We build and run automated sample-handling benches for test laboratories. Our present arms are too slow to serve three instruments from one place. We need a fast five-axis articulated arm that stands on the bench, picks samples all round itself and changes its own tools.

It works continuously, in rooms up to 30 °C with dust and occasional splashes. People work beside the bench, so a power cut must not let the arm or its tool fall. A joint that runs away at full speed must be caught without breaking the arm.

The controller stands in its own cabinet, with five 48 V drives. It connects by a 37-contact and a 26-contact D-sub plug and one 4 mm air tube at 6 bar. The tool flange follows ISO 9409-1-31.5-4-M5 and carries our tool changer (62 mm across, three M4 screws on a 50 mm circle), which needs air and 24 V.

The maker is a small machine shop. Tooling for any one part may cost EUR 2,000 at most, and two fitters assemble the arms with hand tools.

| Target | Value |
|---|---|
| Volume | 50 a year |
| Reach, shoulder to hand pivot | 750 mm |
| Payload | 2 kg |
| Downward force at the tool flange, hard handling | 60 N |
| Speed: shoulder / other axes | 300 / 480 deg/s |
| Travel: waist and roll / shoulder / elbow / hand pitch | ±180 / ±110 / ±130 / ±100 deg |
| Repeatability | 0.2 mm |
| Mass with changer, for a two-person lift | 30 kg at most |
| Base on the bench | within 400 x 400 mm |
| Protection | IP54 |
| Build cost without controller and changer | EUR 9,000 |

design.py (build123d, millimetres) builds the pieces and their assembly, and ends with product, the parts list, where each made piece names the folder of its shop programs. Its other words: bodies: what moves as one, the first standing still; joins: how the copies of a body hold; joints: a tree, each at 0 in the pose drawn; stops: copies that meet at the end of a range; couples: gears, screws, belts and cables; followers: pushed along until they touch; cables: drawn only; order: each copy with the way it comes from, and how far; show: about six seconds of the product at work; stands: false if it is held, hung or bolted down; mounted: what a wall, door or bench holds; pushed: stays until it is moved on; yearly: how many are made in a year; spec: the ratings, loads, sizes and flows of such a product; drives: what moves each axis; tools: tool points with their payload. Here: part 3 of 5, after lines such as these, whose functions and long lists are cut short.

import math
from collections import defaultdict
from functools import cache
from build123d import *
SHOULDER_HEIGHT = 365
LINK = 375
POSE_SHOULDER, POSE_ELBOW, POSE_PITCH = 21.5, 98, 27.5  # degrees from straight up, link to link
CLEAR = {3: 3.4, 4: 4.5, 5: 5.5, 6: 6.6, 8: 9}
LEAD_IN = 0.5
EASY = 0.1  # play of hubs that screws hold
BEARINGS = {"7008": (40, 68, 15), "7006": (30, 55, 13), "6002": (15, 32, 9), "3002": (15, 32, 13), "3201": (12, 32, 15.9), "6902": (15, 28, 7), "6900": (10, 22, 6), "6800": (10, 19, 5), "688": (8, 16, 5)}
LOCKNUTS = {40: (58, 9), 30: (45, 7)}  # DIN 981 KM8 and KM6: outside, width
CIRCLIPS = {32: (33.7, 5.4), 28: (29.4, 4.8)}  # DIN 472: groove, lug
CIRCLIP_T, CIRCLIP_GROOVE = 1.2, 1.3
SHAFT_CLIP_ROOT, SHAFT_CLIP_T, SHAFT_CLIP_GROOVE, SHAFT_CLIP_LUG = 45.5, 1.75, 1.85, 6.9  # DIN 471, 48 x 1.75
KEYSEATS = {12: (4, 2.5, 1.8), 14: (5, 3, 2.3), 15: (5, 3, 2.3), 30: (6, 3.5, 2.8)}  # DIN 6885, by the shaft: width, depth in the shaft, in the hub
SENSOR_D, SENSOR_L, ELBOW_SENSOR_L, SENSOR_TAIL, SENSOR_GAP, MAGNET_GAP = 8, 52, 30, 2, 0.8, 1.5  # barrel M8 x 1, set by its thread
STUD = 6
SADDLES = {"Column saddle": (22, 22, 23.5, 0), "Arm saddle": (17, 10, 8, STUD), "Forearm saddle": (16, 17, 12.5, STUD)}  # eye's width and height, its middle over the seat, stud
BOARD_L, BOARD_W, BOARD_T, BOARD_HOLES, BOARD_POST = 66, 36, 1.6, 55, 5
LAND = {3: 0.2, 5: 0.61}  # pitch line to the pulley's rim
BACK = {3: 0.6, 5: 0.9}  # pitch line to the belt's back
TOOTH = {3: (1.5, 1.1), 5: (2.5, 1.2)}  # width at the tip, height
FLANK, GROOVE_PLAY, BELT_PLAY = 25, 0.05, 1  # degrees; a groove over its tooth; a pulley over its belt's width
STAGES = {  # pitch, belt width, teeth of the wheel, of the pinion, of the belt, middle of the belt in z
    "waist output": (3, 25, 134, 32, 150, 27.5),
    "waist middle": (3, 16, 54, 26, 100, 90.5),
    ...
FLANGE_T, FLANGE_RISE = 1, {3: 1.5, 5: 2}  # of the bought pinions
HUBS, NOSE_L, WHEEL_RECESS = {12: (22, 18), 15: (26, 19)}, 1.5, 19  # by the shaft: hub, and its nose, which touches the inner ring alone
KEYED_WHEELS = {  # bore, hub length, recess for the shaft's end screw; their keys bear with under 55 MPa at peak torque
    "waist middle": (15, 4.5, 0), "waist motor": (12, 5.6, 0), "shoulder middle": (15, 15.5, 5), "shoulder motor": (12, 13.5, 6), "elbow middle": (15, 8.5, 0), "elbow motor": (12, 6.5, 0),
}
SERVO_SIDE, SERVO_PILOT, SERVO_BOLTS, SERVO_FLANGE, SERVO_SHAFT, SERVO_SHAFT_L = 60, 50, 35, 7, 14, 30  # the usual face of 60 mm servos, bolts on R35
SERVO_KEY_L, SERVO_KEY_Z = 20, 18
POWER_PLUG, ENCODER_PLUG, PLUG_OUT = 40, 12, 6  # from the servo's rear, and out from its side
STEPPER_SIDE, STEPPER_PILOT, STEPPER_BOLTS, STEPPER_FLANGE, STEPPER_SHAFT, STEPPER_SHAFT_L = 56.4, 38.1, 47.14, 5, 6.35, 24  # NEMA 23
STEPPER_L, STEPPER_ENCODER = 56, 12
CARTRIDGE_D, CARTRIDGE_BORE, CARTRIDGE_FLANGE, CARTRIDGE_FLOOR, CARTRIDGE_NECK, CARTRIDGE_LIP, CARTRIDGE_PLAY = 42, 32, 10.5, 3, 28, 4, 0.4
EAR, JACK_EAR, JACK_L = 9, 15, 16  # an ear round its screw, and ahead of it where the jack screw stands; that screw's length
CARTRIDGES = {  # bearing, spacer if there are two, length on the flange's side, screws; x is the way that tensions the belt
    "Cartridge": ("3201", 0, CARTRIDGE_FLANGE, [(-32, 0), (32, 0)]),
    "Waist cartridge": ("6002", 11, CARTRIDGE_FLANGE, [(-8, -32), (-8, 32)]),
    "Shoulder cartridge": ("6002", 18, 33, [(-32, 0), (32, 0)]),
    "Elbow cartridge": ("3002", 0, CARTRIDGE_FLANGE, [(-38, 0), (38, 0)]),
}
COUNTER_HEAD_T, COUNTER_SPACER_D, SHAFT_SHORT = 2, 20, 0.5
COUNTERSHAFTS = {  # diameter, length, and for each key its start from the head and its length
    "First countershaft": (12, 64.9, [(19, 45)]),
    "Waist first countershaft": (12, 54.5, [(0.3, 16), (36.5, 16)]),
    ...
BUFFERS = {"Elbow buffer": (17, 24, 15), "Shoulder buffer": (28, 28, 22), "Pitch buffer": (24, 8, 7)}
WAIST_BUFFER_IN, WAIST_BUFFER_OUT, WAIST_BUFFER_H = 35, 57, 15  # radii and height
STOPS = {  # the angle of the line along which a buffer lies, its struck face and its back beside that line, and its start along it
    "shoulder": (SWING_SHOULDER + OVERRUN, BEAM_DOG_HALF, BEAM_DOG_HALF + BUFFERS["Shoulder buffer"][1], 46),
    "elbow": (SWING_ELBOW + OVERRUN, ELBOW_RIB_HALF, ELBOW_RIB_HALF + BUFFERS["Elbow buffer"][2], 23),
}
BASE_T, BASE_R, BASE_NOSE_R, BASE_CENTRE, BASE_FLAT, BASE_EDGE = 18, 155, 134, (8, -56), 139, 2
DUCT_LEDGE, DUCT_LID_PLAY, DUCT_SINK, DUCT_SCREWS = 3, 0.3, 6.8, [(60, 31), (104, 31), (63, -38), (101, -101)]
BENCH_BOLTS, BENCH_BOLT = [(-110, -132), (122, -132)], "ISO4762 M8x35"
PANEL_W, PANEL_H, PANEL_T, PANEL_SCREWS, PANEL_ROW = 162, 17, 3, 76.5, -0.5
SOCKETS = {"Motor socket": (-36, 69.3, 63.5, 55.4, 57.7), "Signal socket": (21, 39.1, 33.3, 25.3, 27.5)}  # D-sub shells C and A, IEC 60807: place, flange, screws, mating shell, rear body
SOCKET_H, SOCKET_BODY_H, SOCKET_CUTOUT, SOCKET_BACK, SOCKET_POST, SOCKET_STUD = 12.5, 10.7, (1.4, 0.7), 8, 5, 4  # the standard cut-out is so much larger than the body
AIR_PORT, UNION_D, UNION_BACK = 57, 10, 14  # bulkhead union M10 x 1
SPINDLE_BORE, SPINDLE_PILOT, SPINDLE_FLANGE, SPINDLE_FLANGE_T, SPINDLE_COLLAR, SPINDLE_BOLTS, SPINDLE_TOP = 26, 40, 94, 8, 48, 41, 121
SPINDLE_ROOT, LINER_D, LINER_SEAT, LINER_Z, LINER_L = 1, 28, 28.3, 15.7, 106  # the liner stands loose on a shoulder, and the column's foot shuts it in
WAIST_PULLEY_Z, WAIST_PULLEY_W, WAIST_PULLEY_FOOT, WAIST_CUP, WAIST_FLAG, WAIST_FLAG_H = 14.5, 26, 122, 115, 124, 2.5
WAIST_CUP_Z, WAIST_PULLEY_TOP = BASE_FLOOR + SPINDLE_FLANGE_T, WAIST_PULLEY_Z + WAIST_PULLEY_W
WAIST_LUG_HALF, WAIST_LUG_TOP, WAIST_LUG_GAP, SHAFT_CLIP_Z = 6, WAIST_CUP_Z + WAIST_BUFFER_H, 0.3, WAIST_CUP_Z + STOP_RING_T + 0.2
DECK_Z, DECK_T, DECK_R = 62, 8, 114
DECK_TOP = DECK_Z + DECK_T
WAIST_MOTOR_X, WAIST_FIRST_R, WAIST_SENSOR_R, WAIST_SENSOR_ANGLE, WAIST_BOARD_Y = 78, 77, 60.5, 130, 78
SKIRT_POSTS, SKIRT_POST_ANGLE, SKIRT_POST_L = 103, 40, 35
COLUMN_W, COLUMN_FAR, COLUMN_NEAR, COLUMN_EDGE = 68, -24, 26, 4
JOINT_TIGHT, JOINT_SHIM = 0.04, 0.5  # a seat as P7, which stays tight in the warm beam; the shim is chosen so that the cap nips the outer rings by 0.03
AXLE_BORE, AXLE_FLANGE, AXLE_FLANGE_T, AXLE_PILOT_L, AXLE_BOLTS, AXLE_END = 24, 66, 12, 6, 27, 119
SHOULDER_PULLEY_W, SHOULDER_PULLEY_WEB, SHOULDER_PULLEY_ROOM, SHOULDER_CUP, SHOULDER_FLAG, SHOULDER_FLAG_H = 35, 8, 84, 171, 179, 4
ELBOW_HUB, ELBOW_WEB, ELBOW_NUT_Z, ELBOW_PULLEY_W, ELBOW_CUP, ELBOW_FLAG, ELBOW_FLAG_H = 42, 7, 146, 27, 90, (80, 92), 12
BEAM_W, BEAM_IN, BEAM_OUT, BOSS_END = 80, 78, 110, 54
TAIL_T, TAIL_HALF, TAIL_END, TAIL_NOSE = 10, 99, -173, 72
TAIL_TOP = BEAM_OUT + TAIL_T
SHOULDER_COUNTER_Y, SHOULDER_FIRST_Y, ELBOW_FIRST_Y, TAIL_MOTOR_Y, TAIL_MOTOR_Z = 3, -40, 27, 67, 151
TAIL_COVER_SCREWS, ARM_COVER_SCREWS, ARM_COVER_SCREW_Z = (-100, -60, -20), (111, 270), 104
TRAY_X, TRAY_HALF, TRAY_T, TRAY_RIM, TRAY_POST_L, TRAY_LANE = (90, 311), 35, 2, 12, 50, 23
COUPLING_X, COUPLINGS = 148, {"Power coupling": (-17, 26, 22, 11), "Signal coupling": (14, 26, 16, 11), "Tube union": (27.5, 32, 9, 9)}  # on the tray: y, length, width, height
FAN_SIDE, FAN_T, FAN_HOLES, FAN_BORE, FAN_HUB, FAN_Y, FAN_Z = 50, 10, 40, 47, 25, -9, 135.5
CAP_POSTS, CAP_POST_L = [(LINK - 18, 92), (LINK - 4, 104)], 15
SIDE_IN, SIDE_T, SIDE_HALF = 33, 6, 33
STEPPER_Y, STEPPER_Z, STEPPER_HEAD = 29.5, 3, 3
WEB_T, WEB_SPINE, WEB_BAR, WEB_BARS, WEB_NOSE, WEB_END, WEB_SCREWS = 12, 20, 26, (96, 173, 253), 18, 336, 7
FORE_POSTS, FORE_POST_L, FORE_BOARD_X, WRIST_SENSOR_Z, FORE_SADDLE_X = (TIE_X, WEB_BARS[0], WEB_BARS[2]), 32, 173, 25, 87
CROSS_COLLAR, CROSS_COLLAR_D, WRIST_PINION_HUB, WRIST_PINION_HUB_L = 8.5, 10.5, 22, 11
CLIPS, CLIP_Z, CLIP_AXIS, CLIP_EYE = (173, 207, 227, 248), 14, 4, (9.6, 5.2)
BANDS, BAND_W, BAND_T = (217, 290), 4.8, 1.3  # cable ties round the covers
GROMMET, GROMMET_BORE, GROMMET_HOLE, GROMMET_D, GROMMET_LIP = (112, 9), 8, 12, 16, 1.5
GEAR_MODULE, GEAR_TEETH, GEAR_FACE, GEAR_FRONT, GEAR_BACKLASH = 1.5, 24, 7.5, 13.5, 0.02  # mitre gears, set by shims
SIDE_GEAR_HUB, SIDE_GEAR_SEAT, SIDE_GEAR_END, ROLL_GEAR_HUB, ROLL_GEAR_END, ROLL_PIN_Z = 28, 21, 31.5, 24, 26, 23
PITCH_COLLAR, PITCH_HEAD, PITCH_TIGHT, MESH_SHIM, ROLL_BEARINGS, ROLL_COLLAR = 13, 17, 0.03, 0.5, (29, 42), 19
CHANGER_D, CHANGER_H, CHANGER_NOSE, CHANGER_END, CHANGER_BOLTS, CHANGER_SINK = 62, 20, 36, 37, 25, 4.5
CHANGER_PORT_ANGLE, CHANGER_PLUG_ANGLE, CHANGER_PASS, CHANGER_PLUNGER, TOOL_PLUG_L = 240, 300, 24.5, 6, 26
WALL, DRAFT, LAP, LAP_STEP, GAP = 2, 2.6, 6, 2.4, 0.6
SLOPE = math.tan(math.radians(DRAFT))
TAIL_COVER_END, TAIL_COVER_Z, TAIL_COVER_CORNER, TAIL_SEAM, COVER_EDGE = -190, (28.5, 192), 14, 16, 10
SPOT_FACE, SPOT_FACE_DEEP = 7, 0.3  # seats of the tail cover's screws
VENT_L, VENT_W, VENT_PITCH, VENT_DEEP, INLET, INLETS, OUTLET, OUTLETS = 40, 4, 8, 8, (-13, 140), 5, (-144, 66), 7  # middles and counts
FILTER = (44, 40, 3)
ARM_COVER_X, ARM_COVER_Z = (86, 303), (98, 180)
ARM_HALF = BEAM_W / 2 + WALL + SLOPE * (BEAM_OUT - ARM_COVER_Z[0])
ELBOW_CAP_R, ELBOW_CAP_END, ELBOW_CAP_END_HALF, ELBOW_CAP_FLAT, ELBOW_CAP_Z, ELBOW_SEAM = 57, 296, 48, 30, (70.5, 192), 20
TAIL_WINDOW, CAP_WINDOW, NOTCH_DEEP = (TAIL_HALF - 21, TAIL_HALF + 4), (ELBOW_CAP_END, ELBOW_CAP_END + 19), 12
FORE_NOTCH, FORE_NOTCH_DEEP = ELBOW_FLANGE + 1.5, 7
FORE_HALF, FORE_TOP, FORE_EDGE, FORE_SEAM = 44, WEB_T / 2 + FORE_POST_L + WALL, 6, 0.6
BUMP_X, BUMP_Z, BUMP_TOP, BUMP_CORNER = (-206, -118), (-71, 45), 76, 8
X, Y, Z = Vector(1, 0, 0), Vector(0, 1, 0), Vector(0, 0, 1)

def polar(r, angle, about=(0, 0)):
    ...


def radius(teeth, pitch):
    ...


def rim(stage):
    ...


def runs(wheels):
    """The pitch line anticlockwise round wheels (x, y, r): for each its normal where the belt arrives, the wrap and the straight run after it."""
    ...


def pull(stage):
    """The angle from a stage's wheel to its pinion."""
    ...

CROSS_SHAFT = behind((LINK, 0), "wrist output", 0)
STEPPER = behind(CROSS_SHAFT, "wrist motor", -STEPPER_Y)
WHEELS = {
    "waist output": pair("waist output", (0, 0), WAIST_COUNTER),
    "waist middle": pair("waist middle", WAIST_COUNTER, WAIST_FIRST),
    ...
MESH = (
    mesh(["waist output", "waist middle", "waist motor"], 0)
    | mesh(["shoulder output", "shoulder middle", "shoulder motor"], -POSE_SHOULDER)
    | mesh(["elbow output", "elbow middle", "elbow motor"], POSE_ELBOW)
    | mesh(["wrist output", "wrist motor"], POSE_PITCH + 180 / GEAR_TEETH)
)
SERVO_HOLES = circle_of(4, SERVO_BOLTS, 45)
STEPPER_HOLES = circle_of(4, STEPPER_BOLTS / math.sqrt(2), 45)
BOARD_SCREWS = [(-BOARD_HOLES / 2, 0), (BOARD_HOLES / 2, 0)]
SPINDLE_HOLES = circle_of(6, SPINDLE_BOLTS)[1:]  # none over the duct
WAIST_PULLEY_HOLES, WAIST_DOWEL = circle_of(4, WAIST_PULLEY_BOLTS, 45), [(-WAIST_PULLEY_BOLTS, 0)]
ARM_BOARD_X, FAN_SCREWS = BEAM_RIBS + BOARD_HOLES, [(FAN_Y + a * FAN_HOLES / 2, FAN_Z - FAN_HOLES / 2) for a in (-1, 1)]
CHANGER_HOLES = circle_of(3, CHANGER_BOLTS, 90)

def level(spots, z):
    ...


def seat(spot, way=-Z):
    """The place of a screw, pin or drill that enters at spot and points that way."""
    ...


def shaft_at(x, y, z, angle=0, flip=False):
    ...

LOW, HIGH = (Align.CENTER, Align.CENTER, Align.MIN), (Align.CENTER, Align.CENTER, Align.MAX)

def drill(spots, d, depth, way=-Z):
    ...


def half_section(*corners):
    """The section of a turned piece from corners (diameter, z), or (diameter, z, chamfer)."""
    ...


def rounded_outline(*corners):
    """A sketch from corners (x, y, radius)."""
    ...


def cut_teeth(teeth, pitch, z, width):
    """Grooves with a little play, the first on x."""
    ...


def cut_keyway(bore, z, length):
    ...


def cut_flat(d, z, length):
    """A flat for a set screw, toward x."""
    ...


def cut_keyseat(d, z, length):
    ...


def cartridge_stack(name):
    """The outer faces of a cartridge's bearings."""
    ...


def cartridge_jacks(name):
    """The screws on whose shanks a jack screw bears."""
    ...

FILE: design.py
def half_shape(corners, faces, seam, side, inset, past):
    """The front (side 1) or back half of a pod with that outline; the back half laps over the front one."""
    step = LAP_STEP if side > 0 else 0
    edge, low, high = side * (seam - LAP if side > 0 else seam), faces[0] + step + inset, faces[1] - step - inset
    with BuildPart() as shape:
        with BuildSketch():
            add(rounded_outline(*[(x, side * y, r) for x, y, r in corners(step, edge)]))
            if inset:
                offset(amount=-inset)
        extrude(amount=high + 20, dir=Z)
        with BuildSketch(Plane.YZ):
            Polygon(*[(side * (edge + y), z + a * SLOPE * y) for y, z, a in ((-past, low, 1), (200, low, 1), (200, high, -1), (-past, high, -1))][::side], align=None)
        extrude(amount=2 * LINK, both=True, mode=Mode.INTERSECT)
        sides = shape.faces().filter_by(lambda f: abs(f.normal_at().Z) > 0.9)
        fillet([e for f in sides for e in f.edges() if side * e.center().Y > edge - past + 0.1], COVER_EDGE - inset)
    return shape.part


def tail_outline(step, edge):
    half = TAIL_HALF + WALL
    top = lambda y: half - step - SLOPE * y
    end = lambda y: TAIL_COVER_END + step + SLOPE * (y - edge)
    return [(end(-60), -60, 0), (top(-60), -60, 0), (top(half), half, half - step), (end(half), half, TAIL_COVER_CORNER)]


def cap_outline(step, edge):
    top = lambda y: LINK + ELBOW_CAP_R - step / 2 - SLOPE * y
    end = lambda y: ELBOW_CAP_END + step + SLOPE * (y - edge)
    return [(end(-60), -60, 0), (top(-60), -60, 0), (top(ELBOW_CAP_R), ELBOW_CAP_R, ELBOW_CAP_R - step / 2), (LINK - ELBOW_CAP_FLAT, ELBOW_CAP_R, 40), (end(ELBOW_CAP_END_HALF), ELBOW_CAP_END_HALF, COVER_EDGE + 1)]


def tail_shape(side, inset=0, past=0):
    return half_shape(tail_outline, TAIL_COVER_Z, TAIL_SEAM, side, inset, past)


def cap_shape(side, inset=0, past=0):
    return half_shape(cap_outline, ELBOW_CAP_Z, ELBOW_SEAM, side, inset, past)


def arm_window():
    """Where the upper arm leaves a pod: y across, and the link's z."""
    half, low, high = ARM_HALF + GAP, BEAM_IN - 1.5, ARM_COVER_Z[1] + GAP
    return rounded_outline((-half, low, 4), (half, low, 4), (half, ARM_COVER_Z[0], 0), (half - SLOPE * (high - ARM_COVER_Z[0]), high, COVER_EDGE), (SLOPE * (high - ARM_COVER_Z[0]) - half, high, COVER_EDGE), (-half, ARM_COVER_Z[0], 0))


def hub_notch(x, r, z, side):
    """A notch from the rim for a joint's hub."""
    with BuildSketch(Plane.XY.offset(z)) as notch:
        SlotCenterPoint((x, -side * r), (x, 0), 2 * r)
    return notch.sketch


def tail_notch(side):
    return hub_notch(0, AXLE_FLANGE / 2 + 1.5, TAIL_COVER_Z[0], side)


def cap_notch(side):
    return hub_notch(LINK, BEAM_W / 2 + 1, ELBOW_CAP_Z[0], side)


def vents(plane, count):
    with BuildSketch(plane) as slots:
        with GridLocations(0, VENT_PITCH, 1, count):
            SlotOverall(VENT_L, VENT_W)
    return slots.sketch


def inlet():
    """In the end wall, before the fan."""
    return vents(Plane(origin=(TAIL_COVER_END, *INLET), x_dir=Y, z_dir=X), INLETS)


def outlet(side):
    """In the wall that faces the column, behind a motor."""
    return vents(Plane(origin=(OUTLET[0], side * OUTLET[1], TAIL_COVER_Z[0] + (LAP_STEP if side > 0 else 0)), x_dir=Y, z_dir=Z), OUTLETS)


def tail_cover(side):
    with BuildPart() as cover:
        add(tail_shape(side))
        add(tail_shape(side, WALL, 1), mode=Mode.SUBTRACT)
        extrude(Plane.YZ.offset(TAIL_WINDOW[0]) * arm_window(), amount=TAIL_WINDOW[1] - TAIL_WINDOW[0], dir=X, mode=Mode.SUBTRACT)
        extrude(tail_notch(side), amount=NOTCH_DEEP, dir=Z, mode=Mode.SUBTRACT)
        extrude(outlet(side), amount=VENT_DEEP, dir=Z, mode=Mode.SUBTRACT)
        if side < 0:
            extrude(inlet(), amount=VENT_DEEP, dir=X, mode=Mode.SUBTRACT)
        for d, depth in ((CLEAR[3], WALL), (SPOT_FACE, SPOT_FACE_DEEP)):
            drill([(x, side * (TAIL_HALF + WALL), BEAM_OUT + TAIL_T / 2) for x in TAIL_COVER_SCREWS], d, depth, Y * -side)
    return cover.part


def make_tail_cover_front():
    return tail_cover(1)


def make_tail_cover_back():
    return tail_cover(-1)


def elbow_cap(side):
    with BuildPart() as cover:
        add(cap_shape(side))
        add(cap_shape(side, WALL, 1), mode=Mode.SUBTRACT)
        extrude(Plane.YZ.offset(CAP_WINDOW[0]) * arm_window(), amount=CAP_WINDOW[1] - CAP_WINDOW[0], dir=X, mode=Mode.SUBTRACT)
        extrude(cap_notch(side), amount=NOTCH_DEEP, dir=Z, mode=Mode.SUBTRACT)
        drill([(x, side * ELBOW_CAP_R, z) for x, z in CAP_POSTS], CLEAR[3], WALL + 1, Y * -side)
    return cover.part


def make_elbow_cap_front():
    return elbow_cap(1)


def make_elbow_cap_back():
    return elbow_cap(-1)


def channel(half, foot, top, edge, inset, past):
    """The section of a drafted channel: half wide at its foot."""
    low, high = half - inset + SLOPE * past, half - inset - SLOPE * (top - inset - foot)
    return rounded_outline((-low, foot - past, 0), (low, foot - past, 0), (high, top - inset, edge - inset), (-high, top - inset, edge - inset))


def arm_shape(inset=0, past=0):
    with BuildPart() as shape:
        extrude(Plane.YZ.offset(ARM_COVER_X[0] - past) * channel(ARM_HALF, *ARM_COVER_Z, COVER_EDGE, inset, past), amount=ARM_COVER_X[1] - ARM_COVER_X[0] + 2 * past, dir=X)
    return shape.part


def make_arm_cover():
    with BuildPart() as cover:
        add(arm_shape())
        add(arm_shape(WALL, 1), mode=Mode.SUBTRACT)
        for side in (-1, 1):
            drill([(x, side * ARM_HALF, ARM_COVER_SCREW_Z) for x in ARM_COVER_SCREWS], CLEAR[3], WALL + 1, Y * -side)
    return cover.part


def forearm_shape(inset=0, past=0):
    """One half of the forearm's skin, z away from the seam and y across: a channel, and a bump over one stepper."""
    grow = SLOPE * past - inset
    with BuildPart() as shape:
        extrude(Plane.YZ.offset(BUMP_X[1] - 20) * channel(FORE_HALF, FORE_SEAM, FORE_TOP, FORE_EDGE, inset, past), amount=WEB_END + past - BUMP_X[1] + 20, dir=X)
        with BuildPart() as bump:
            with BuildSketch(Plane.XY.offset(FORE_SEAM - past)):
                with Locations((sum(BUMP_X) / 2, sum(BUMP_Z) / 2)):
                    RectangleRounded(BUMP_X[1] - BUMP_X[0] + 2 * grow, BUMP_Z[1] - BUMP_Z[0] + 2 * grow, BUMP_CORNER + 2 + grow)
            extrude(amount=BUMP_TOP - inset - FORE_SEAM + past, taper=DRAFT)
            fillet(bump.edges().group_by(Axis.Z)[-1], FORE_EDGE - inset)
    return shape.part


def forearm_cover(elbow_side):
    """Its flange shuts the step over the other half's bump."""
    with BuildPart() as cover:
        add(forearm_shape())
        with BuildSketch(Plane.XY.offset(FORE_SEAM)):
            with Locations((sum(BUMP_X) / 2, 0)):
                RectangleRounded(BUMP_X[1] - BUMP_X[0], -2 * BUMP_Z[0], BUMP_CORNER + 2)
            split(bisect_by=Plane.XZ.offset(-BUMP_Z[1] + 20), keep=Keep.BOTTOM)
        extrude(amount=WALL)
        add(forearm_shape(WALL, 1), mode=Mode.SUBTRACT)
        drill([(0, elbow_side * (FORE_HALF + 1), 0)], FORE_NOTCH, FORE_NOTCH_DEEP, Y * -elbow_side)
        drill([(x, 0, FORE_TOP) for x in FORE_POSTS], CLEAR[3], WALL)
        if elbow_side > 0:
            drill([(*GROMMET, FORE_TOP)], GROMMET_HOLE, WALL)
    return cover.part


def make_forearm_cover_top():
    return forearm_cover(1)


def make_forearm_cover_bottom():
    return forearm_cover(-1)


# ================================================================ bought parts, drawn simply
HEADS = {
    "ISO4762": {3: (5.5, 3), 4: (7, 4), 5: (8.5, 5), 6: (10, 6), 8: (13, 8)},
    "ISO7380": {3: (5.7, 1.65), 4: (7.6, 2.2), 5: (9.5, 2.75)},
    "ISO10642": {3: (6.72, 1.86), 4: (8.96, 2.48), 6: (13.44, 3.72)},
}
KEY_SIZE = {3: 2, 4: 2.5, 5: 3, 6: 4, 8: 6}


def hexagon(across, z, height, mode=Mode.ADD):
    with BuildSketch(Plane.XY.offset(z)) as section:
        RegularPolygon(across / 2, 6, major_radius=False)
    extrude(section.sketch, amount=height, dir=Z, mode=mode)


@cache
def screw(name):
    """A screw by its standard name, such as ISO4762 M5x16."""
    kind, size = name.split(" M")
    d, length = map(int, size.split("x"))
    head, high = HEADS.get(kind, {}).get(d, (d, 0))
    top = {
        "ISO4762": [(d, 0), (head, 0), (head, high, 0.1 * d), (0, high)],
        "ISO7380": [(d, 0), (head, 0), (head, 0.15 * high), (0.85 * head, 0.55 * high), (0.55 * head, high), (0, high)],
        "ISO10642": [(d, -high), (head, 0), (0, 0)],
        "ISO4026": [(d, 0), (0, 0)],
    }[kind]
    with BuildPart() as part:
        revolve(half_section((0, -length), (d, -length, 0.12 * d), *top), Axis.Z)
        hexagon(KEY_SIZE[d] if high else d / 2, top[-1][1] - 0.45 * d, d, Mode.SUBTRACT)
    return part.part


def bench_bolt():
    with BuildPart() as bolt:
        add(screw(BENCH_BOLT))
        split(bisect_by=Plane.XY.offset(-BASE_T - WASHERS[8][2]))
    return bolt.part


@cache
def washer(bore, d, thick):
    with BuildPart() as part:
        revolve(half_section((bore, 0), (d, 0), (d, thick), (bore, thick)), Axis.Z)
    return part.part


@cache
def dowel(d, length):
    with BuildPart() as part:
        revolve(half_section((0, 0), (d, 0, 0.1 * d), (d, length, 0.1 * d), (0, length)), Axis.Z)
    return part.part


@cache
def nut(d, across, high):
    with BuildPart() as part:
        hexagon(across, 0, high)
        drill([(0, 0, high)], d, high)
    return part.part


@cache
def insert_nut(d, across, high, total):
    with BuildPart() as part:
        hexagon(across, 0, high)
        revolve(half_section((0, high), (across - 0.4, high), (across - 0.4, total, LEAD_IN), (0, total)), Axis.Z)
        drill([(0, 0, total)], d, total)
    return part.part


@cache
def locknut(d):
    outside, width = LOCKNUTS[d]
    with BuildPart() as part:
        revolve(half_section((d, 0), (d + 8, 0), (outside, 2), (outside, width, LEAD_IN), (d, width)), Axis.Z)
        with PolarLocations(outside / 2, 4):
            Box(4, 5, 3 * width, mode=Mode.SUBTRACT)
    return part.part


@cache
def standoff(length, stud):
    with BuildPart() as part:
        hexagon(5.5, 0, length)
        Cylinder(1.5, stud, align=HIGH)
        drill([(0, 0, length)], 3, min(7, length - 1))
    return part.part


@cache
def key(width, length):
    """Its floor on z = 0, its length along x."""
    with BuildPart() as part:
        with BuildSketch():
            SlotOverall(length, width)
        extrude(amount=width)
    return part.part


@cache
def circlip(bore):
    groove, lug = CIRCLIPS[bore]
    with BuildPart() as part:
        with BuildSketch():
            Circle(groove / 2)
            with Locations((0, -0.6)):
                Circle(groove / 2 - 2.5, mode=Mode.SUBTRACT)
            with Locations(*[polar(groove / 2 - lug / 2 - 0.1, a) for a in (-68, -112)]):
                Circle(lug / 2)
                Circle(1.1, mode=Mode.SUBTRACT)
            Rectangle(6, groove, align=(Align.CENTER, Align.MAX), mode=Mode.SUBTRACT)
        extrude(amount=CIRCLIP_T)
    return part.part


def shaft_clip():
    root, lug = SHAFT_CLIP_ROOT / 2, SHAFT_CLIP_LUG
    with BuildPart() as part:
        with BuildSketch():
            with Locations((1, 0)):
                Circle(root + 4)
            with Locations(*[polar(root + lug / 2, a) for a in (-166, 166)]):
                Circle(lug / 2 - 0.1)
                Circle(1.25, mode=Mode.SUBTRACT)
            Circle(root, mode=Mode.SUBTRACT)
            Rectangle(2 * root, 6, align=(Align.MAX, Align.CENTER), mode=Mode.SUBTRACT)
        extrude(amount=SHAFT_CLIP_T)
    return part.part


@cache
def bearing_ring(name, outer):
    bore, d, width = BEARINGS[name]
    between = bore + 0.32 * (d - bore)
    with BuildPart() as part:
        corners = [(between + 0.6, 0), (d, 0, 0.3), (d, width, 0.3), (between + 0.6, width)] if outer else [(bore, 0), (between, 0), (between, width), (bore, width)]
        revolve(half_section(*corners), Axis.Z)
    return part.part


PINIONS = {  # stage, bore, hub diameter, hub length
    "Servo pinion": ("waist motor", SERVO_SHAFT, 0, 0),
    "Waist first pinion": ("waist middle", 12, 18, 3.5),
    "Waist pinion": ("waist output", 15, 26, 7),
    "Counter pinion": ("shoulder middle", 12, 18, 3),
    "Shoulder pinion": ("shoulder output", 15, 26, 7),
    "Elbow first pinion": ("elbow middle", 12, 18, 13),
    "Elbow pinion": ("elbow output", 15, 26, 6.5),
    "Stepper pinion": ("wrist motor", STEPPER_SHAFT, 14, 6),
    "Wrist pinion": ("wrist output", BEARINGS["688"][1], WRIST_PINION_HUB - EASY, WRIST_PINION_HUB_L),
}

def pinion_middle(name):
    stage, _, _, hub = PINIONS[name]
    return hub + FLANGE_T + (STAGES[stage][1] + BELT_PLAY) / 2


def pinion_length(name):
    return 2 * pinion_middle(name) - PINIONS[name][3]


@cache
def pinion(name):
    """A flanged pulley with its hub's end on z = 0, and its keyway or flat along x."""
    stage, bore, hub_d, hub = PINIONS[name]
    pitch, width, _, teeth = STAGES[stage][:4]
    d, low, top = 2 * (radius(teeth, pitch) - LAND[pitch]), hub + FLANGE_T, pinion_length(name)
    high, flange, nose = top - FLANGE_T, round(d + 2 * FLANGE_RISE[pitch]), HUBS.get(bore, (0, hub_d))[1]
    end = [(nose, 0), (nose, NOSE_L), (hub_d, NOSE_L), (hub_d, hub)] if nose < hub_d else [(hub_d, 0), (hub_d, hub)] if hub else []
    with BuildPart() as part:
        revolve(half_section((bore, 0), *end, (flange, hub), (flange, low), (d, low), (d, high), (flange, high), (flange, top), (bore, top)), Axis.Z)
        cut_teeth(teeth, pitch, low, width + BELT_PLAY)
        if bore in KEYSEATS:
            cut_keyway(bore, 0, top)
        if name == "Servo pinion":
            drill([(-d / 2, 0, top / 2)], 4, d / 2, X)
        elif name == "Stepper pinion":
            drill([(hub_d / 2, 0, hub / 2)], 3, hub_d / 2, -X)
        elif name == "Waist pinion":
            drill([(0, 0, top)], nose + 1, COUNTER_HEAD_T)
        elif name == "Wrist pinion":
            seat_w = BEARINGS["688"][2]
            revolve(half_section((bore - 2.5, seat_w), (bore, seat_w), (bore, top - seat_w), (bore - 2.5, top - seat_w)), Axis.Z)
            cut_flat(WRIST_PINION_HUB, 0, hub)
    return part.part


def belt_point(wheels, legs, s, out):
    """The point s along the pitch line, and that far outside it."""
    for (x, y, r), (normal, wrap, run) in zip(wheels, legs):
        arc = r * wrap
        if s <= arc + run + 1e-6:
            a, on = normal + min(s, arc) / r, max(s - arc, 0)
            return x + (r + out) * math.cos(a) - on * math.sin(a), y + (r + out) * math.sin(a) + on * math.cos(a)
        s -= arc + run


@cache
def belt(stage):
    """An endless belt as it lies on its pulleys."""
    pitch, width, _, _, teeth, middle = STAGES[stage]
    wheels, legs, length, (tip, height) = WHEELS[stage], runs(WHEELS[stage]), pitch * teeth, TOOTH[pitch]
    root = tip + 2 * height * math.tan(math.radians(FLANK))
    tooth = [(-root / 2, 0), (-tip / 2, height), (tip / 2, height), (root / 2, 0)]
    with BuildLine() as back:
        s = 0
        for (_, _, r), (_, wrap, run) in zip(wheels, legs):
            marks = [belt_point(wheels, legs, s + t, BACK[pitch]) for t in (0, r * wrap / 2, r * wrap, r * wrap + run)]
            ThreePointArc(*marks[:3])
            Line(*marks[2:])
            s += r * wrap + run
    inside = [belt_point(wheels, legs, (MESH[stage][0] + k * pitch + u) % length, 0.02 - LAND[pitch] - h) for k in range(teeth) for u, h in tooth]
    with BuildPart() as part:
        extrude(Pos(0, 0, middle - width / 2) * Face(back.wire(), [Wire.make_polygon(inside)]), amount=width, dir=Z, clean=False)
    return part.part


def motor_case(side, length, flange, holes, hole_d, pilot, pilot_h, shaft):
    """A square motor with its face on z = 0; its corners are relieved behind the flange for the screws."""
    with BuildPart() as case:
        with BuildSketch() as section:
            Rectangle(side, side)
            chamfer(section.vertices(), 3)
        extrude(amount=-length)
        with BuildSketch(Plane.XY.offset(-flange)):
            for x, y in holes:
                with Locations((1.2 * x, 1.2 * y)):
                    RectangleRounded(0.4 * abs(x) + 9.6, 0.4 * abs(x) + 9.6, 4.8)
        extrude(amount=-length, mode=Mode.SUBTRACT)
        Cylinder(pilot / 2, pilot_h, align=LOW)
        drill(level(holes, 0), hole_d, flange)
        drill([(0, 0, pilot_h)], shaft + 0.2, pilot_h + 20)
    return case.part


@cache
def servo(length):
    with BuildPart() as case:
        add(motor_case(SERVO_SIDE, length, SERVO_FLANGE, SERVO_HOLES, CLEAR[5], SERVO_PILOT, 3, SERVO_SHAFT))
        with Locations(*[(SERVO_SIDE / 2, 0, z - length) for z in (POWER_PLUG, ENCODER_PLUG)]):
            Box(2 * PLUG_OUT - 1, 16, 14, align=(Align.MIN, Align.CENTER, Align.CENTER))
    return case.part


@cache
def stepper():
    with BuildPart() as case:
        add(motor_case(STEPPER_SIDE, STEPPER_L, STEPPER_FLANGE, STEPPER_HOLES, 5.1, STEPPER_PILOT, 1.6, STEPPER_SHAFT))
        with Locations((0, 0, -STEPPER_L)):
            Cylinder(20, STEPPER_ENCODER, align=HIGH)
        with Locations((0, -STEPPER_SIDE / 2, 14 - STEPPER_L), (0, -19, -STEPPER_L - STEPPER_ENCODER / 2)):
            Box(14, 9, 9, align=(Align.CENTER, Align.MAX, Align.CENTER))
    return case.part


@cache
def motor_shaft(d, length):
    with BuildPart() as shaft:
        revolve(half_section((0, -19.8), (d, -19.8), (d, length, 0.4), (0, length)), Axis.Z)
        if d == SERVO_SHAFT:
            cut_keyseat(d, SERVO_KEY_Z, SERVO_KEY_L)
        else:
            cut_flat(d, 6, length)
    return shaft.part


@cache
def mitre_gear(bore, hub_d, end):
    """Its apex at the origin and a tooth on x."""
    r, dedendum = GEAR_MODULE * GEAR_TEETH / 2, 1.25 * GEAR_MODULE
    cone, lean = r * math.sqrt(2), math.sqrt(0.5)
    small, involute = 1 - GEAR_FACE / cone, lambda a: math.tan(a) - a
    flank = []
    for h in (-1.4, -0.7, 0, 0.75, GEAR_MODULE):
        angle = (math.pi * GEAR_MODULE - GEAR_BACKLASH) / 4 / cone + involute(math.radians(20)) - involute(math.acos(cone * math.cos(math.radians(20)) / (cone + h)))
        flank.append(((cone + h) * math.cos(angle) - cone, (cone + h) * math.sin(angle)))
    flank.insert(0, (-dedendum - 0.6, flank[0][1]))
    outline = [Vector(r + h * lean, a * t, r - h * lean) for a in (1, -1) for h, t in flank[::a]]
    tooth = Solid.make_loft([Wire.make_polygon([p * f for p in outline]) for f in (small, 1)], ruled=True)
    root = lambda f: (2 * f * (r - dedendum * lean), f * (r + dedendum * lean))
    with BuildPart() as gear:
        revolve(half_section((bore, GEAR_FRONT), (root(1)[0] * GEAR_FRONT / root(1)[1], GEAR_FRONT), root(1.01), (root(1.01)[0], SIDE_GEAR_SEAT), (hub_d, SIDE_GEAR_SEAT), (hub_d, end, 0.3), (bore, end)), Axis.Z)
        with PolarLocations(0, GEAR_TEETH):
            add(tooth)
        if end == ROLL_GEAR_END:
            drill([(hub_d / 2, 0, ROLL_PIN_Z)], 3, hub_d, -X)
        else:
            seat_w = BEARINGS["6800"][2]
            revolve(half_section((bore - 2.5, GEAR_FRONT + seat_w), (bore, GEAR_FRONT + seat_w), (bore, end - seat_w), (bore - 2.5, end - seat_w)), Axis.Z)
            cut_flat(SIDE_GEAR_HUB, SIDE_GEAR_SEAT, end)
    return gear.part


@cache
def sensor(length):
    """Its sensing face on z = 0."""
    with BuildPart() as part:
        revolve(half_section((0, 0), (SENSOR_D, 0, 0.6), (SENSOR_D, length - SENSOR_TAIL), (6.5, length - SENSOR_TAIL), (6.5, length), (0, length)), Axis.Z)
    return part.part


@cache
def buffer(name):
    with BuildPart() as part:
        Box(*BUFFERS[name])
    return part.part


@cache
def saddle(name):
    """An eye on a post, for cables along x; it is screwed in by its stud, or stuck on by its foot."""
    width, height, middle, stud = SADDLES[name]
    with BuildPart() as part:
        Cylinder(3, middle - height / 2 - 0.5, align=LOW)
        if stud:
            Cylinder(1.5, stud, align=HIGH)
        else:
            Box(19, 19, 1.5, align=LOW)
        with BuildSketch(Plane.YZ):
            with Locations((0, middle)):
                RectangleRounded(width + 2.4, height + 2.4, 2)
                RectangleRounded(width, height, 0.8, mode=Mode.SUBTRACT)
        extrude(amount=3, both=True)
    return part.part


def socket(name):
    _, flange, screws, mouth, body = SOCKETS[name]
    with BuildPart() as part:
        with BuildSketch():
            RectangleRounded(flange, SOCKET_H, 1)
        extrude(amount=1)
        with BuildSketch():
            RectangleRounded(body, SOCKET_BODY_H, 2)
        extrude(amount=-SOCKET_BACK)
        with BuildSketch() as shell:
            Trapezoid(mouth, 8, 80)
            fillet(shell.vertices(), 2)
        extrude(amount=7)
        with BuildSketch(Plane.XY.offset(7)):
            add(shell.sketch)
            offset(amount=-0.6)
        extrude(amount=-5, mode=Mode.SUBTRACT)
        drill([(a * screws / 2, 0, 1) for a in (-1, 1)], 3.2, 1)
    return part.part


@cache
def air_fitting():
    with BuildPart() as part:
        hexagon(10, 0, 4)
        revolve(half_section((0, -4), (5, -4), (5, 0), (9.4, 0), (9.4, 14.5, LEAD_IN), (7, 14.5), (7, 16.5), (0, 16.5)), Axis.Z)
        drill([(0, 0, 16.5)], 4, 14)
        drill([(0, 0, 16.5)], 2.5, 20.5)
    return part.part


@cache
def bulkhead_union():
    """Takes a tube from either end."""
    with BuildPart() as part:
        hexagon(12, 0, 3)
        revolve(half_section((0, -UNION_BACK), (7, -UNION_BACK), (7, 2 - UNION_BACK), (UNION_D, 2 - UNION_BACK, LEAD_IN), (UNION_D, 12, LEAD_IN), (7, 12), (7, 14), (0, 14)), Axis.Z)
        drill([(0, 0, 14)], 4, 13)
        drill([(0, 0, -UNION_BACK)], 4, 13, Z)
        drill([(0, 0, 14)], 2.5, 14 + UNION_BACK)
    return part.part


def tool_plug():
    """M8, A-coded, IEC 61076-2-104; it bears on z = 0."""
    with BuildPart() as part:
        revolve(half_section((0, -5), (8, -5, LEAD_IN), (8, 0), (10, 0), (10, 18, LEAD_IN), (6, 20), (5, TOOL_PLUG_L), (0, TOOL_PLUG_L)), Axis.Z)
    return part.part


def coupling(name):
    """Plug and receptacle, latched together, for lines along x."""
    _, length, width, height = COUPLINGS[name]
    with BuildPart() as part:
        Box(length, width, height - 2, align=LOW)
        Box(length / 2, 4, height, align=LOW)
    return part.part


def tube_union():
    _, length, width, height = COUPLINGS["Tube union"]
    with BuildPart() as part:
        Box(length, width, height, align=LOW)
        fillet(part.edges().filter_by(Axis.X).group_by(Axis.Z)[-1], width / 2 - 0.5)
        for side in (-1, 1):
            drill([(side * length / 2, 0, height / 2)], 4, 14, X * -side)
        drill([(length / 2, 0, height / 2)], 2.5, length, -X)
    return part.part


def fan():
    with BuildPart() as part:
        with BuildSketch():
            RectangleRounded(FAN_SIDE, FAN_SIDE, 4)
            Circle(FAN_BORE / 2, mode=Mode.SUBTRACT)
            with GridLocations(FAN_HOLES, FAN_HOLES, 2, 2):
                Circle(CLEAR[3] / 2, mode=Mode.SUBTRACT)
        extrude(amount=FAN_T)
        Cylinder(FAN_HUB / 2, FAN_T - 1, align=LOW)
        with PolarLocations((FAN_BORE + FAN_HUB) / 4, 3):
            Box((FAN_BORE - FAN_HUB) / 2 + 1, 3, 2, align=LOW)
        with PolarLocations(FAN_HUB / 2 - 2, 7):
            with Locations((0, 0, FAN_T / 2 + 0.8)):
                Box((FAN_BORE - FAN_HUB) / 2 + 1, 9, 0.8, rotation=(35, 0, 0), align=(Align.MIN, Align.CENTER, Align.CENTER))
    return part.part


def filter_mat():
    with BuildPart() as part:
        Box(*FILTER, align=LOW)
    return part.part


@cache
def cable_tie():
    """Drawn tight round both covers of the forearm, its head underneath."""
    with BuildPart() as part:
        with BuildSketch(Plane.YZ):
            for inset, mode in ((-BAND_T, Mode.ADD), (0, Mode.SUBTRACT)):
                half = channel(FORE_HALF, FORE_SEAM, FORE_TOP, FORE_EDGE, inset, FORE_SEAM)
                add([half, Rot(0, 0, 180) * half], mode=mode)
        extrude(amount=BAND_W / 2, both=True)
        with Locations((0, -FORE_HALF / 2, -FORE_TOP)):
            Box(BAND_W + 3, 8, 6, align=HIGH)
    return part.part


def grommet():
    """Its groove takes the cover's wall, whose outside is on z = 0."""
    low, high = -WALL - GROMMET_LIP, GROMMET_LIP
    with BuildPart() as part:
        revolve(half_section((GROMMET_BORE, low), (GROMMET_D, low, 1), (GROMMET_D, -WALL), (GROMMET_HOLE, -WALL), (GROMMET_HOLE, 0), (GROMMET_D, 0), (GROMMET_D, high, 1), (GROMMET_BORE, high)), Axis.Z)
    return part.part


@cache
def hose_clip():
    """Takes two lines side by side."""
    with BuildPart() as part:
        Box(9, 14, 2 * CLIP_AXIS, align=LOW)
        fillet(part.edges().filter_by(Axis.X).group_by(Axis.Z)[-1], 3.5)
        with BuildSketch(Plane.YZ):
            with Locations((0, CLIP_AXIS)):
                SlotOverall(*CLIP_EYE)
        extrude(amount=9, both=True, mode=Mode.SUBTRACT)
    return part.part


def changer_port(depth, angle=CHANGER_PORT_ANGLE):
    return *polar(CHANGER_D / 2 - depth, angle), CHANGER_H / 2


def tool_changer():
    """Springs hold its balls locked, with air or without; the fork of the tool stand frees them by the two plungers. Air and three contacts pass through its face."""
    with BuildPart() as part:
        revolve(half_section((0, 0), (CHANGER_D, 0), (CHANGER_D, CHANGER_H, 1.5), (CHANGER_NOSE, CHANGER_H), (CHANGER_NOSE, CHANGER_END, 5), (0, CHANGER_END)), Axis.Z)
        drill(level(CHANGER_HOLES, CHANGER_H), CLEAR[4], CHANGER_H)
        drill(level(CHANGER_HOLES, CHANGER_H), 8, CHANGER_SINK)
        for angle, thread_d in ((CHANGER_PORT_ANGLE, 5), (CHANGER_PLUG_ANGLE, 8)):
            for d, depth in ((13, 1.5), (thread_d, 8)):
                drill([changer_port(0, angle)], d, depth, Vector(*polar(-1, angle)))
        for d, depth in ((6, 1), (3, CHANGER_H / 2)):
            drill([(*polar(CHANGER_PASS, CHANGER_PORT_ANGLE), CHANGER_H)], d, depth)  # the air's outlet
        with Locations(*[(*polar(CHANGER_PASS, CHANGER_PLUG_ANGLE + a), CHANGER_H) for a in (-10, 0, 10)]):
            Cylinder(1, 2, align=LOW)  # spring contacts
        with Locations((0, 0, CHANGER_H / 2)):
            Cylinder(CHANGER_PLUNGER / 2, CHANGER_D + CHANGER_PLUNGER, rotation=(0, 90, 0))
        with PolarLocations(CHANGER_NOSE / 2 - 2, 6):
            with Locations((0, 0, CHANGER_H + 7)):
                Sphere(3.5)  # locking balls
    return part.part


FLOOR, OVER, ACROSS = Location(), Rot(180, 0, 0), Rot(90, 0, 0)
COLUMN = Location(Plane(origin=(0, 0, SHOULDER_HEIGHT), x_dir=Z, z_dir=-Y))
UPPER = COLUMN * Rot(0, 0, POSE_SHOULDER)
FORE = UPPER * Pos(LINK, 0, 0) * Rot(0, 0, POSE_ELBOW)
HAND = FORE * Pos(LINK, 0, 0) * Rot(0, 0, POSE_PITCH)
ROLL = HAND * Rot(0, 90, 0)
SIDES = {"near": FLOOR, "far": OVER}  # the wrist's two drives are alike, turned over about the forearm's axis
PANEL = Location(Plane(origin=(BASE_FLAT, BASE_CENTRE[1], BASE_T / 2), x_dir=Y, z_dir=X))
WAIST_SENSOR_TIP = WAIST_PULLEY_TOP + WAIST_FLAG_H + SENSOR_GAP
SHOULDER_SENSOR_TIP = COLUMN_NEAR + AXLE_FLANGE_T + SHOULDER_PULLEY_W + SHOULDER_FLAG_H + SENSOR_GAP
ELBOW_SENSOR_TIP = LINK - ELBOW_FLAG[1] / 2 - SENSOR_GAP
WRIST_SENSOR_TIP = LINK - rim("wrist output") - MAGNET_GAP
BOARDS = {"turret": Pos(0, WAIST_BOARD_Y, DECK_TOP), "upper arm": UPPER * Pos(ARM_BOARD_X, 0, BEAM_OUT), "forearm": FORE * ACROSS * Pos(FORE_BOARD_X, 0, WEB_T / 2)}
LINKS = {"turret": FLOOR, "upper arm": UPPER}
COUNTERS = {  # link, cartridge, height of its seat, shaft, height of its head, pinion, wheel, the wheel's stage
    "waist second shaft": ("turret", "Waist cartridge", DECK_TOP, "Waist countershaft", 15.5, "Waist pinion", "Waist second wheel", "waist middle"),
    "waist first shaft": ("turret", "Cartridge", DECK_TOP, "Waist first countershaft", 45, "Waist first pinion", "Waist wheel", "waist motor"),
    "shoulder second shaft": ("upper arm", "Shoulder cartridge", BEAM_OUT, "Shoulder countershaft", 38, "Shoulder pinion", "Shoulder second wheel", "shoulder middle"),
    "shoulder first shaft": ("upper arm", "Cartridge", TAIL_TOP, "First countershaft", 111.6, "Counter pinion", "Shoulder first wheel", "shoulder motor"),
    "elbow second shaft": ("upper arm", "Elbow cartridge", BEAM_OUT - CARTRIDGE_FLANGE, "Elbow countershaft", 94, "Elbow pinion", "Elbow second wheel", "elbow middle"),
    "elbow first shaft": ("upper arm", "Cartridge", TAIL_TOP, "First countershaft", 111.6, "Elbow first pinion", "Elbow wheel", "elbow motor"),
}
HUB_UP = ("Waist pinion", "Waist wheel", "Shoulder pinion", "Elbow second wheel", "Elbow wheel")


def pinion_frame(link, stage, z=0, flip=False):
    return LINKS[link] * shaft_at(*WHEELS[stage][1][:2], z, MESH[stage][1], flip)


SHAFTS = {  # the bodies that only spin: the link that carries each, and its frame
    **{shaft: (link, pinion_frame(link, PINIONS[name][0])) for shaft, (link, _, _, _, _, name, _, _) in COUNTERS.items()},
    "waist rotor": ("turret", pinion_frame("turret", "waist motor", DECK_Z, True)),
    "shoulder rotor": ("upper arm", pinion_frame("upper arm", "shoulder motor", TAIL_MOTOR_Z)),
    "elbow rotor": ("upper arm", pinion_frame("upper arm", "elbow motor", TAIL_MOTOR_Z)),
    **{f"{side} side gear": ("hand", HAND * turn * Rot(0, 0, (k + 0.5) * 360 / GEAR_TEETH)) for k, (side, turn) in enumerate(SIDES.items())},
    **{f"{side} wrist countershaft": ("forearm", FORE * turn * shaft_at(*CROSS_SHAFT, 0, MESH["wrist output"][1])) for side, turn in SIDES.items()},
    **{f"{side} stepper rotor": ("forearm", FORE * turn * shaft_at(*STEPPER, STEPPER_Z, MESH["wrist motor"][1])) for side, turn in SIDES.items()},
}

# ================================================================ assembly: each step notes where its copies go and what they move with
# Cap screws are of class 12.9. Locknuts, set screws and every screw that turns with a shaft or holds a belt's tension are set with thread locker.
PLACES, BODIES, JOINS = defaultdict(list), defaultdict(list), []
SCREW_NAMES = {"ISO4762": "Cap screw", "ISO7380": "Button screw", "ISO10642": "Countersunk screw", "ISO4026": "Set screw"}
WASHERS = {5: (5.3, 10, 1), 6: (6.4, 12, 1.6), 8: (8.4, 16, 1.6)}  # ISO 7089
THIN_NUT, INSERT_NUT = (8, 13, 4), (4, 7, 3.2, 5)
PILLARS = {  # length, stud
    "Board standoff": (BOARD_POST, STUD - 1), "Cap standoff": (CAP_POST_L, STUD), "Forearm standoff": (FORE_POST_L, STUD - 1), "Long standoff": (SKIRT_POST_L, STUD), "Socket post": (SOCKET_POST, SOCKET_STUD),
    "Tray standoff": (TRAY_POST_L, STUD),
}
RINGS = {  # bought washers, shims, spacers and tube: bore, outside, length
    "End washer": ("large washer DIN 440 R", "steel DC01", (5.5, 18, 2)),
    "Cartridge sleeve": ("aluminium round spacer, plain,", "aluminium 6061-T6", (15.2, 19, CARTRIDGES["Waist cartridge"][1])),
    "Stepper spacer": ("aluminium round spacer, plain,", "aluminium 6061-T6", (4.3, 8, SIDE_IN - STEPPER_Z)),
    "Cross sleeve": ("aluminium round spacer, plain,", "aluminium 6061-T6", (8.2, 10.5, pinion_length("Wrist pinion") - 2 * BEARINGS["688"][2])),
    "Roll sleeve": ("aluminium round spacer, plain,", "aluminium 6061-T6", (15.2, 19, ROLL_BEARINGS[1] - ROLL_BEARINGS[0] - BEARINGS["6902"][2])),
    "Spindle liner": ("PTFE tube", "PTFE", (SPINDLE_BORE, LINER_D, LINER_L)),
    "Joint shim": ("shim ring", "steel DC01", (45, 54.9, JOINT_SHIM)),
    "Cross shim": ("shim ring", "steel DC01", (8.1, 10.5, 0.5)),
    "Mesh shim": ("shim ring", "steel DC01", (10.1, 13, MESH_SHIM)),
    "Pitch shim": ("shim ring", "steel DC01", (10.1, 13, SIDE_IN - SIDE_GEAR_END)),
    "Roll shim": ("shim ring", "steel DC01", (15.1, 19, ROLL_BEARINGS[0] - ROLL_GEAR_END)),
}
TRAVEL = 260


def point(frame, spot=(0, 0, 0)):
    return (frame * Pos(*spot)).position


def toward(frame, way=Z):
    return tuple(point(frame, way) - point(frame))


def last(name):
    return f"{name}-{len(PLACES[name])}"


def copies(body, name, places):
    names = [f"{name}-{len(PLACES[name]) + k + 1}" for k in range(len(places))]
    PLACES[name] += places
    BODIES[body] += names
    return names


def put(body, name, *places, way=Z, travel=TRAVEL, into=None, by="press"):
    """Copies that come from that side of their own frame, and may be joined to the piece fitted last of the name into."""
    names = copies(body, name, places)
    JOINS.extend([copy, last(into), by] for copy in names if into)
    return [{"put": names, "from": toward(places[0], way), "travel": travel}]


def group(name, steps, frame, way=Z, travel=TRAVEL):
    return [{"group": name, "steps": steps}, {"put": [f"@{name}"], "from": toward(frame, way), "travel": travel}]


def screws(body, size, frame, spots, way=-Z, washers=False, travel=60):
    kind, thread = size.split()
    places, d = [frame * seat(spot, way) for spot in spots], int(thread[1])
    steps = put(body, f"Washer M{d}", *places, travel=travel) if washers else []
    return steps + put(body, f"{SCREW_NAMES[kind]} {thread}", *[at * Pos(0, 0, washers * WASHERS[d][2]) if washers else at for at in places], travel=travel)


def bearing(size, inner, outer, at, way=Z, into=None, onto=None):
    rings = copies(inner, f"Bearing {size} inner ring", [at]) + copies(outer, f"Bearing {size} outer ring", [at])
    JOINS.extend([ring, last(name), "press"] for ring, name in zip(rings, (onto, into)) if name)
    return [{"put": rings, "from": toward(at, way), "travel": TRAVEL}]


def lay_belt(body, stage, frame):
    """An endless belt is hung on slack while both its pulleys lie open, and tensioned later; "threaded" stands for that"""
    return [{"put": copies(body, f"{stage.capitalize()} belt", [frame]), "in_place": "threaded"}]


def spots_in(frame, spots, z, turn=FLOOR):
    return [frame * Pos(x, y, z) * turn for x, y in spots]


def fit_board(body):
    frame = BOARDS[body]
    return (
        put(body, "Board standoff", *spots_in(frame, BOARD_SCREWS, 0), travel=20)
        + put(body, "Junction board", frame * Pos(0, 0, BOARD_POST))
        + screws(body, "ISO7380 M3x5", frame, level(BOARD_SCREWS, BOARD_POST + BOARD_T))
    )


def fit_sensor(body, at, nuts, way=Z, name="Home sensor"):
    """A home sensor with its tip at that place, and its nuts so far behind the tip."""
    return put(body, name, at, way=way, travel=70) + put(body, "Sensor nut", *[at * Pos(0, 0, z) for z in nuts], way=way, travel=50)


def fit_buffers(body, name, joint, frame, z, into, on_edge=False):
    """A joint's two buffers, with their middles at that height."""
    angle, face, back, start = STOPS[joint]
    places = [frame * Rot(0, 0, a * angle) * Pos(start + BUFFERS[name][0] / 2, a * (face + back) / 2, z) * (ACROSS if on_edge else FLOOR) for a in (1, -1)]
    return put(body, name, *places, way=Y if on_edge else Z, travel=60, into=into, by="glue")


def fit_key(body, frame, d, z, length):
    """It comes along the shaft, and drops into its seat, whose middle is at z."""
    width, depth, _ = KEYSEATS[d]
    at = frame * Location(Plane(origin=(d / 2 - depth, 0, z), x_dir=Z, z_dir=X))
    return [{"put": copies(body, f"Key {width}x{length}", [at]), "path": [toward(at, Z * (depth + 0.2)), toward(frame, Z * 70)]}]


def shaft_key(shaft, k):
    _, _, _, name, head, _, _, _ = COUNTERS[shaft]
    d, _, keys = COUNTERSHAFTS[name]
    start, length = keys[k]
    return fit_key(shaft, SHAFTS[shaft][1], d, head + start + length / 2, length)


def shaft_itself(shaft):
    _, _, _, name, head, _, _, _ = COUNTERS[shaft]
    return put(shaft, name, SHAFTS[shaft][1] * Pos(0, 0, head) * OVER)


def slide_on(shaft, name, stage, middle):
    """A pulley in line with its belt; middle: how far the middle of its teeth lies from its hub's end."""
    up, z = name in HUB_UP, STAGES[stage][5]
    return put(shaft, name, SHAFTS[shaft][1] * (Pos(0, 0, z + middle) * OVER if up else Pos(0, 0, z - middle)), way=-Z if up else Z)


def shaft_pinion(shaft):
    name = COUNTERS[shaft][5]
    return slide_on(shaft, name, PINIONS[name][0], pinion_middle(name))


def shaft_wheel(shaft):
    name, stage = COUNTERS[shaft][6:]
    return slide_on(shaft, name, stage, KEYED_WHEELS[stage][1] + (STAGES[stage][1] + BELT_PLAY) / 2)


def shaft_end(shaft):
    _, _, _, name, head, _, _, _ = COUNTERS[shaft]
    end = SHAFTS[shaft][1] * Pos(0, 0, head + COUNTERSHAFTS[name][1] + SHAFT_SHORT)
    return put(shaft, "End washer", end, travel=60) + screws(shaft, "ISO7380 M5x12", end, [(0, 0, RINGS["End washer"][2][2])])


def fit_cartridge(shaft, spacer=None, with_shaft=False):
    """Its flange lies on top, but for the shoulder's, which hangs under the tail plate."""
    link, name, z, _, _, pinion_name, _, _ = COUNTERS[shaft]
    stage, (size, _, _, ears), (floor, end) = PINIONS[pinion_name][0], CARTRIDGES[name], cartridge_stack(name)
    frame, width = LINKS[link] * shaft_at(*WHEELS[stage][1][:2], z, pull(stage), name != "Shoulder cartridge"), BEARINGS[size][2]
    steps = put(link, name, frame) + bearing(size, shaft, link, frame * Pos(0, 0, floor), into=name)
    if spacer:
        steps += put(shaft, spacer, frame * Pos(0, 0, floor + width)) + bearing(size, shaft, link, frame * Pos(0, 0, end - width), into=name)
    steps += put(link, "Circlip 32", frame * Pos(0, 0, end))
    steps += screws(link, f"ISO4026 M4x{JACK_L}", frame, [(x + 3 + JACK_L, y, -CARTRIDGE_FLANGE / 2) for x, y in cartridge_jacks(name)], -X)
    steps += shaft_itself(shaft) if with_shaft else []
    return group(f"{shaft} cartridge", steps, frame, -Z) + screws(link, "ISO4762 M6x20", frame, level(ears, -CARTRIDGE_FLANGE), Z, True)


def fit_below(shaft, pulley, spacer=None):
    """A countershaft with a pulley on each side of its cartridge: the lower one goes in with the shaft."""
    return fit_cartridge(shaft, spacer) + group(shaft, shaft_itself(shaft) + shaft_key(shaft, 0) + pulley(shaft), SHAFTS[shaft][1], -Z)


def fit_above(shaft, pulley):
    return shaft_key(shaft, 1) + pulley(shaft) + shaft_end(shaft)


def fit_motor(rotor, name, frame):
    link, spin = SHAFTS[rotor]
    return [{"put": copies(link, name, [frame]) + copies(rotor, f"{name} shaft", [spin])}]


def servo_unit(rotor, name, frame, plate, at, size, belt_z):
    """A servo on its plate, with its keyed pinion in line with a belt that far from its face. A set screw keeps the pinion from wandering."""
    (link, spin), middle = SHAFTS[rotor], pinion_middle("Servo pinion")
    return (
        fit_motor(rotor, name, frame)
        + fit_key(rotor, spin, SERVO_SHAFT, SERVO_KEY_Z, SERVO_KEY_L)
        + put(link, plate, at)
        + screws(link, size, frame, level(SERVO_HOLES, -SERVO_FLANGE), Z, travel=120)
        + put(rotor, "Servo pinion", spin * Pos(0, 0, belt_z - middle))
        + screws(rotor, "ISO4026 M4x4", spin, [(-SERVO_SHAFT / 2 - 4, 0, belt_z)], X, travel=30)
    )


def build_base():
    panel = put("base", "Socket panel", PANEL)
    for name, (x, _, apart, _, _) in SOCKETS.items():
        panel += put("base", name, PANEL * Pos(x, PANEL_ROW, PANEL_T)) + put("base", "Socket post", *spots_in(PANEL, [(x + a * apart / 2, PANEL_ROW) for a in (-1, 1)], PANEL_T + 1), travel=30)
    panel += put("base", "Bulkhead union", PANEL * Pos(AIR_PORT, PANEL_ROW, PANEL_T))
    return (
        put("base", "Base plate", FLOOR)
        + put("base", "Duct lid", FLOOR, way=-Z, travel=60)
        + screws("base", "ISO10642 M3x6", FLOOR, level(DUCT_SCREWS, 0), Z)
        + group("socket panel", panel, PANEL)
        + screws("base", "ISO7380 M3x8", PANEL, [(a * PANEL_SCREWS, 0, PANEL_T) for a in (-1, 1)])
        + put("base", "Waist spindle", FLOOR)
        + put("base", "Spindle liner", Pos(0, 0, LINER_Z))
        + put("base", "Dowel 6x20", Pos(*WAIST_DOWEL[0], 1), into="Base plate")
        + put("base", "Waist pulley", FLOOR)
        + screws("base", "ISO10642 M6x20", FLOOR, level(SPINDLE_HOLES + WAIST_PULLEY_HOLES, 0), Z)
        + put("base", "Waist buffer", *[Pos(0, 0, WAIST_CUP_Z + WAIST_BUFFER_H / 2) * turn for turn in (FLOOR, OVER)], travel=60, into="Waist pulley", by="glue")
        + put("stop ring", "Stop ring", Pos(0, 0, WAIST_CUP_Z))
        + put("base", "Shaft circlip", Pos(0, 0, SHAFT_CLIP_Z))
        + put("base", "Washer M8", *spots_in(FLOOR, BENCH_BOLTS, BASE_T), travel=60)
        + put("base", "Bench bolt", *spots_in(FLOOR, BENCH_BOLTS, BASE_T + WASHERS[8][2]), travel=60)
    )
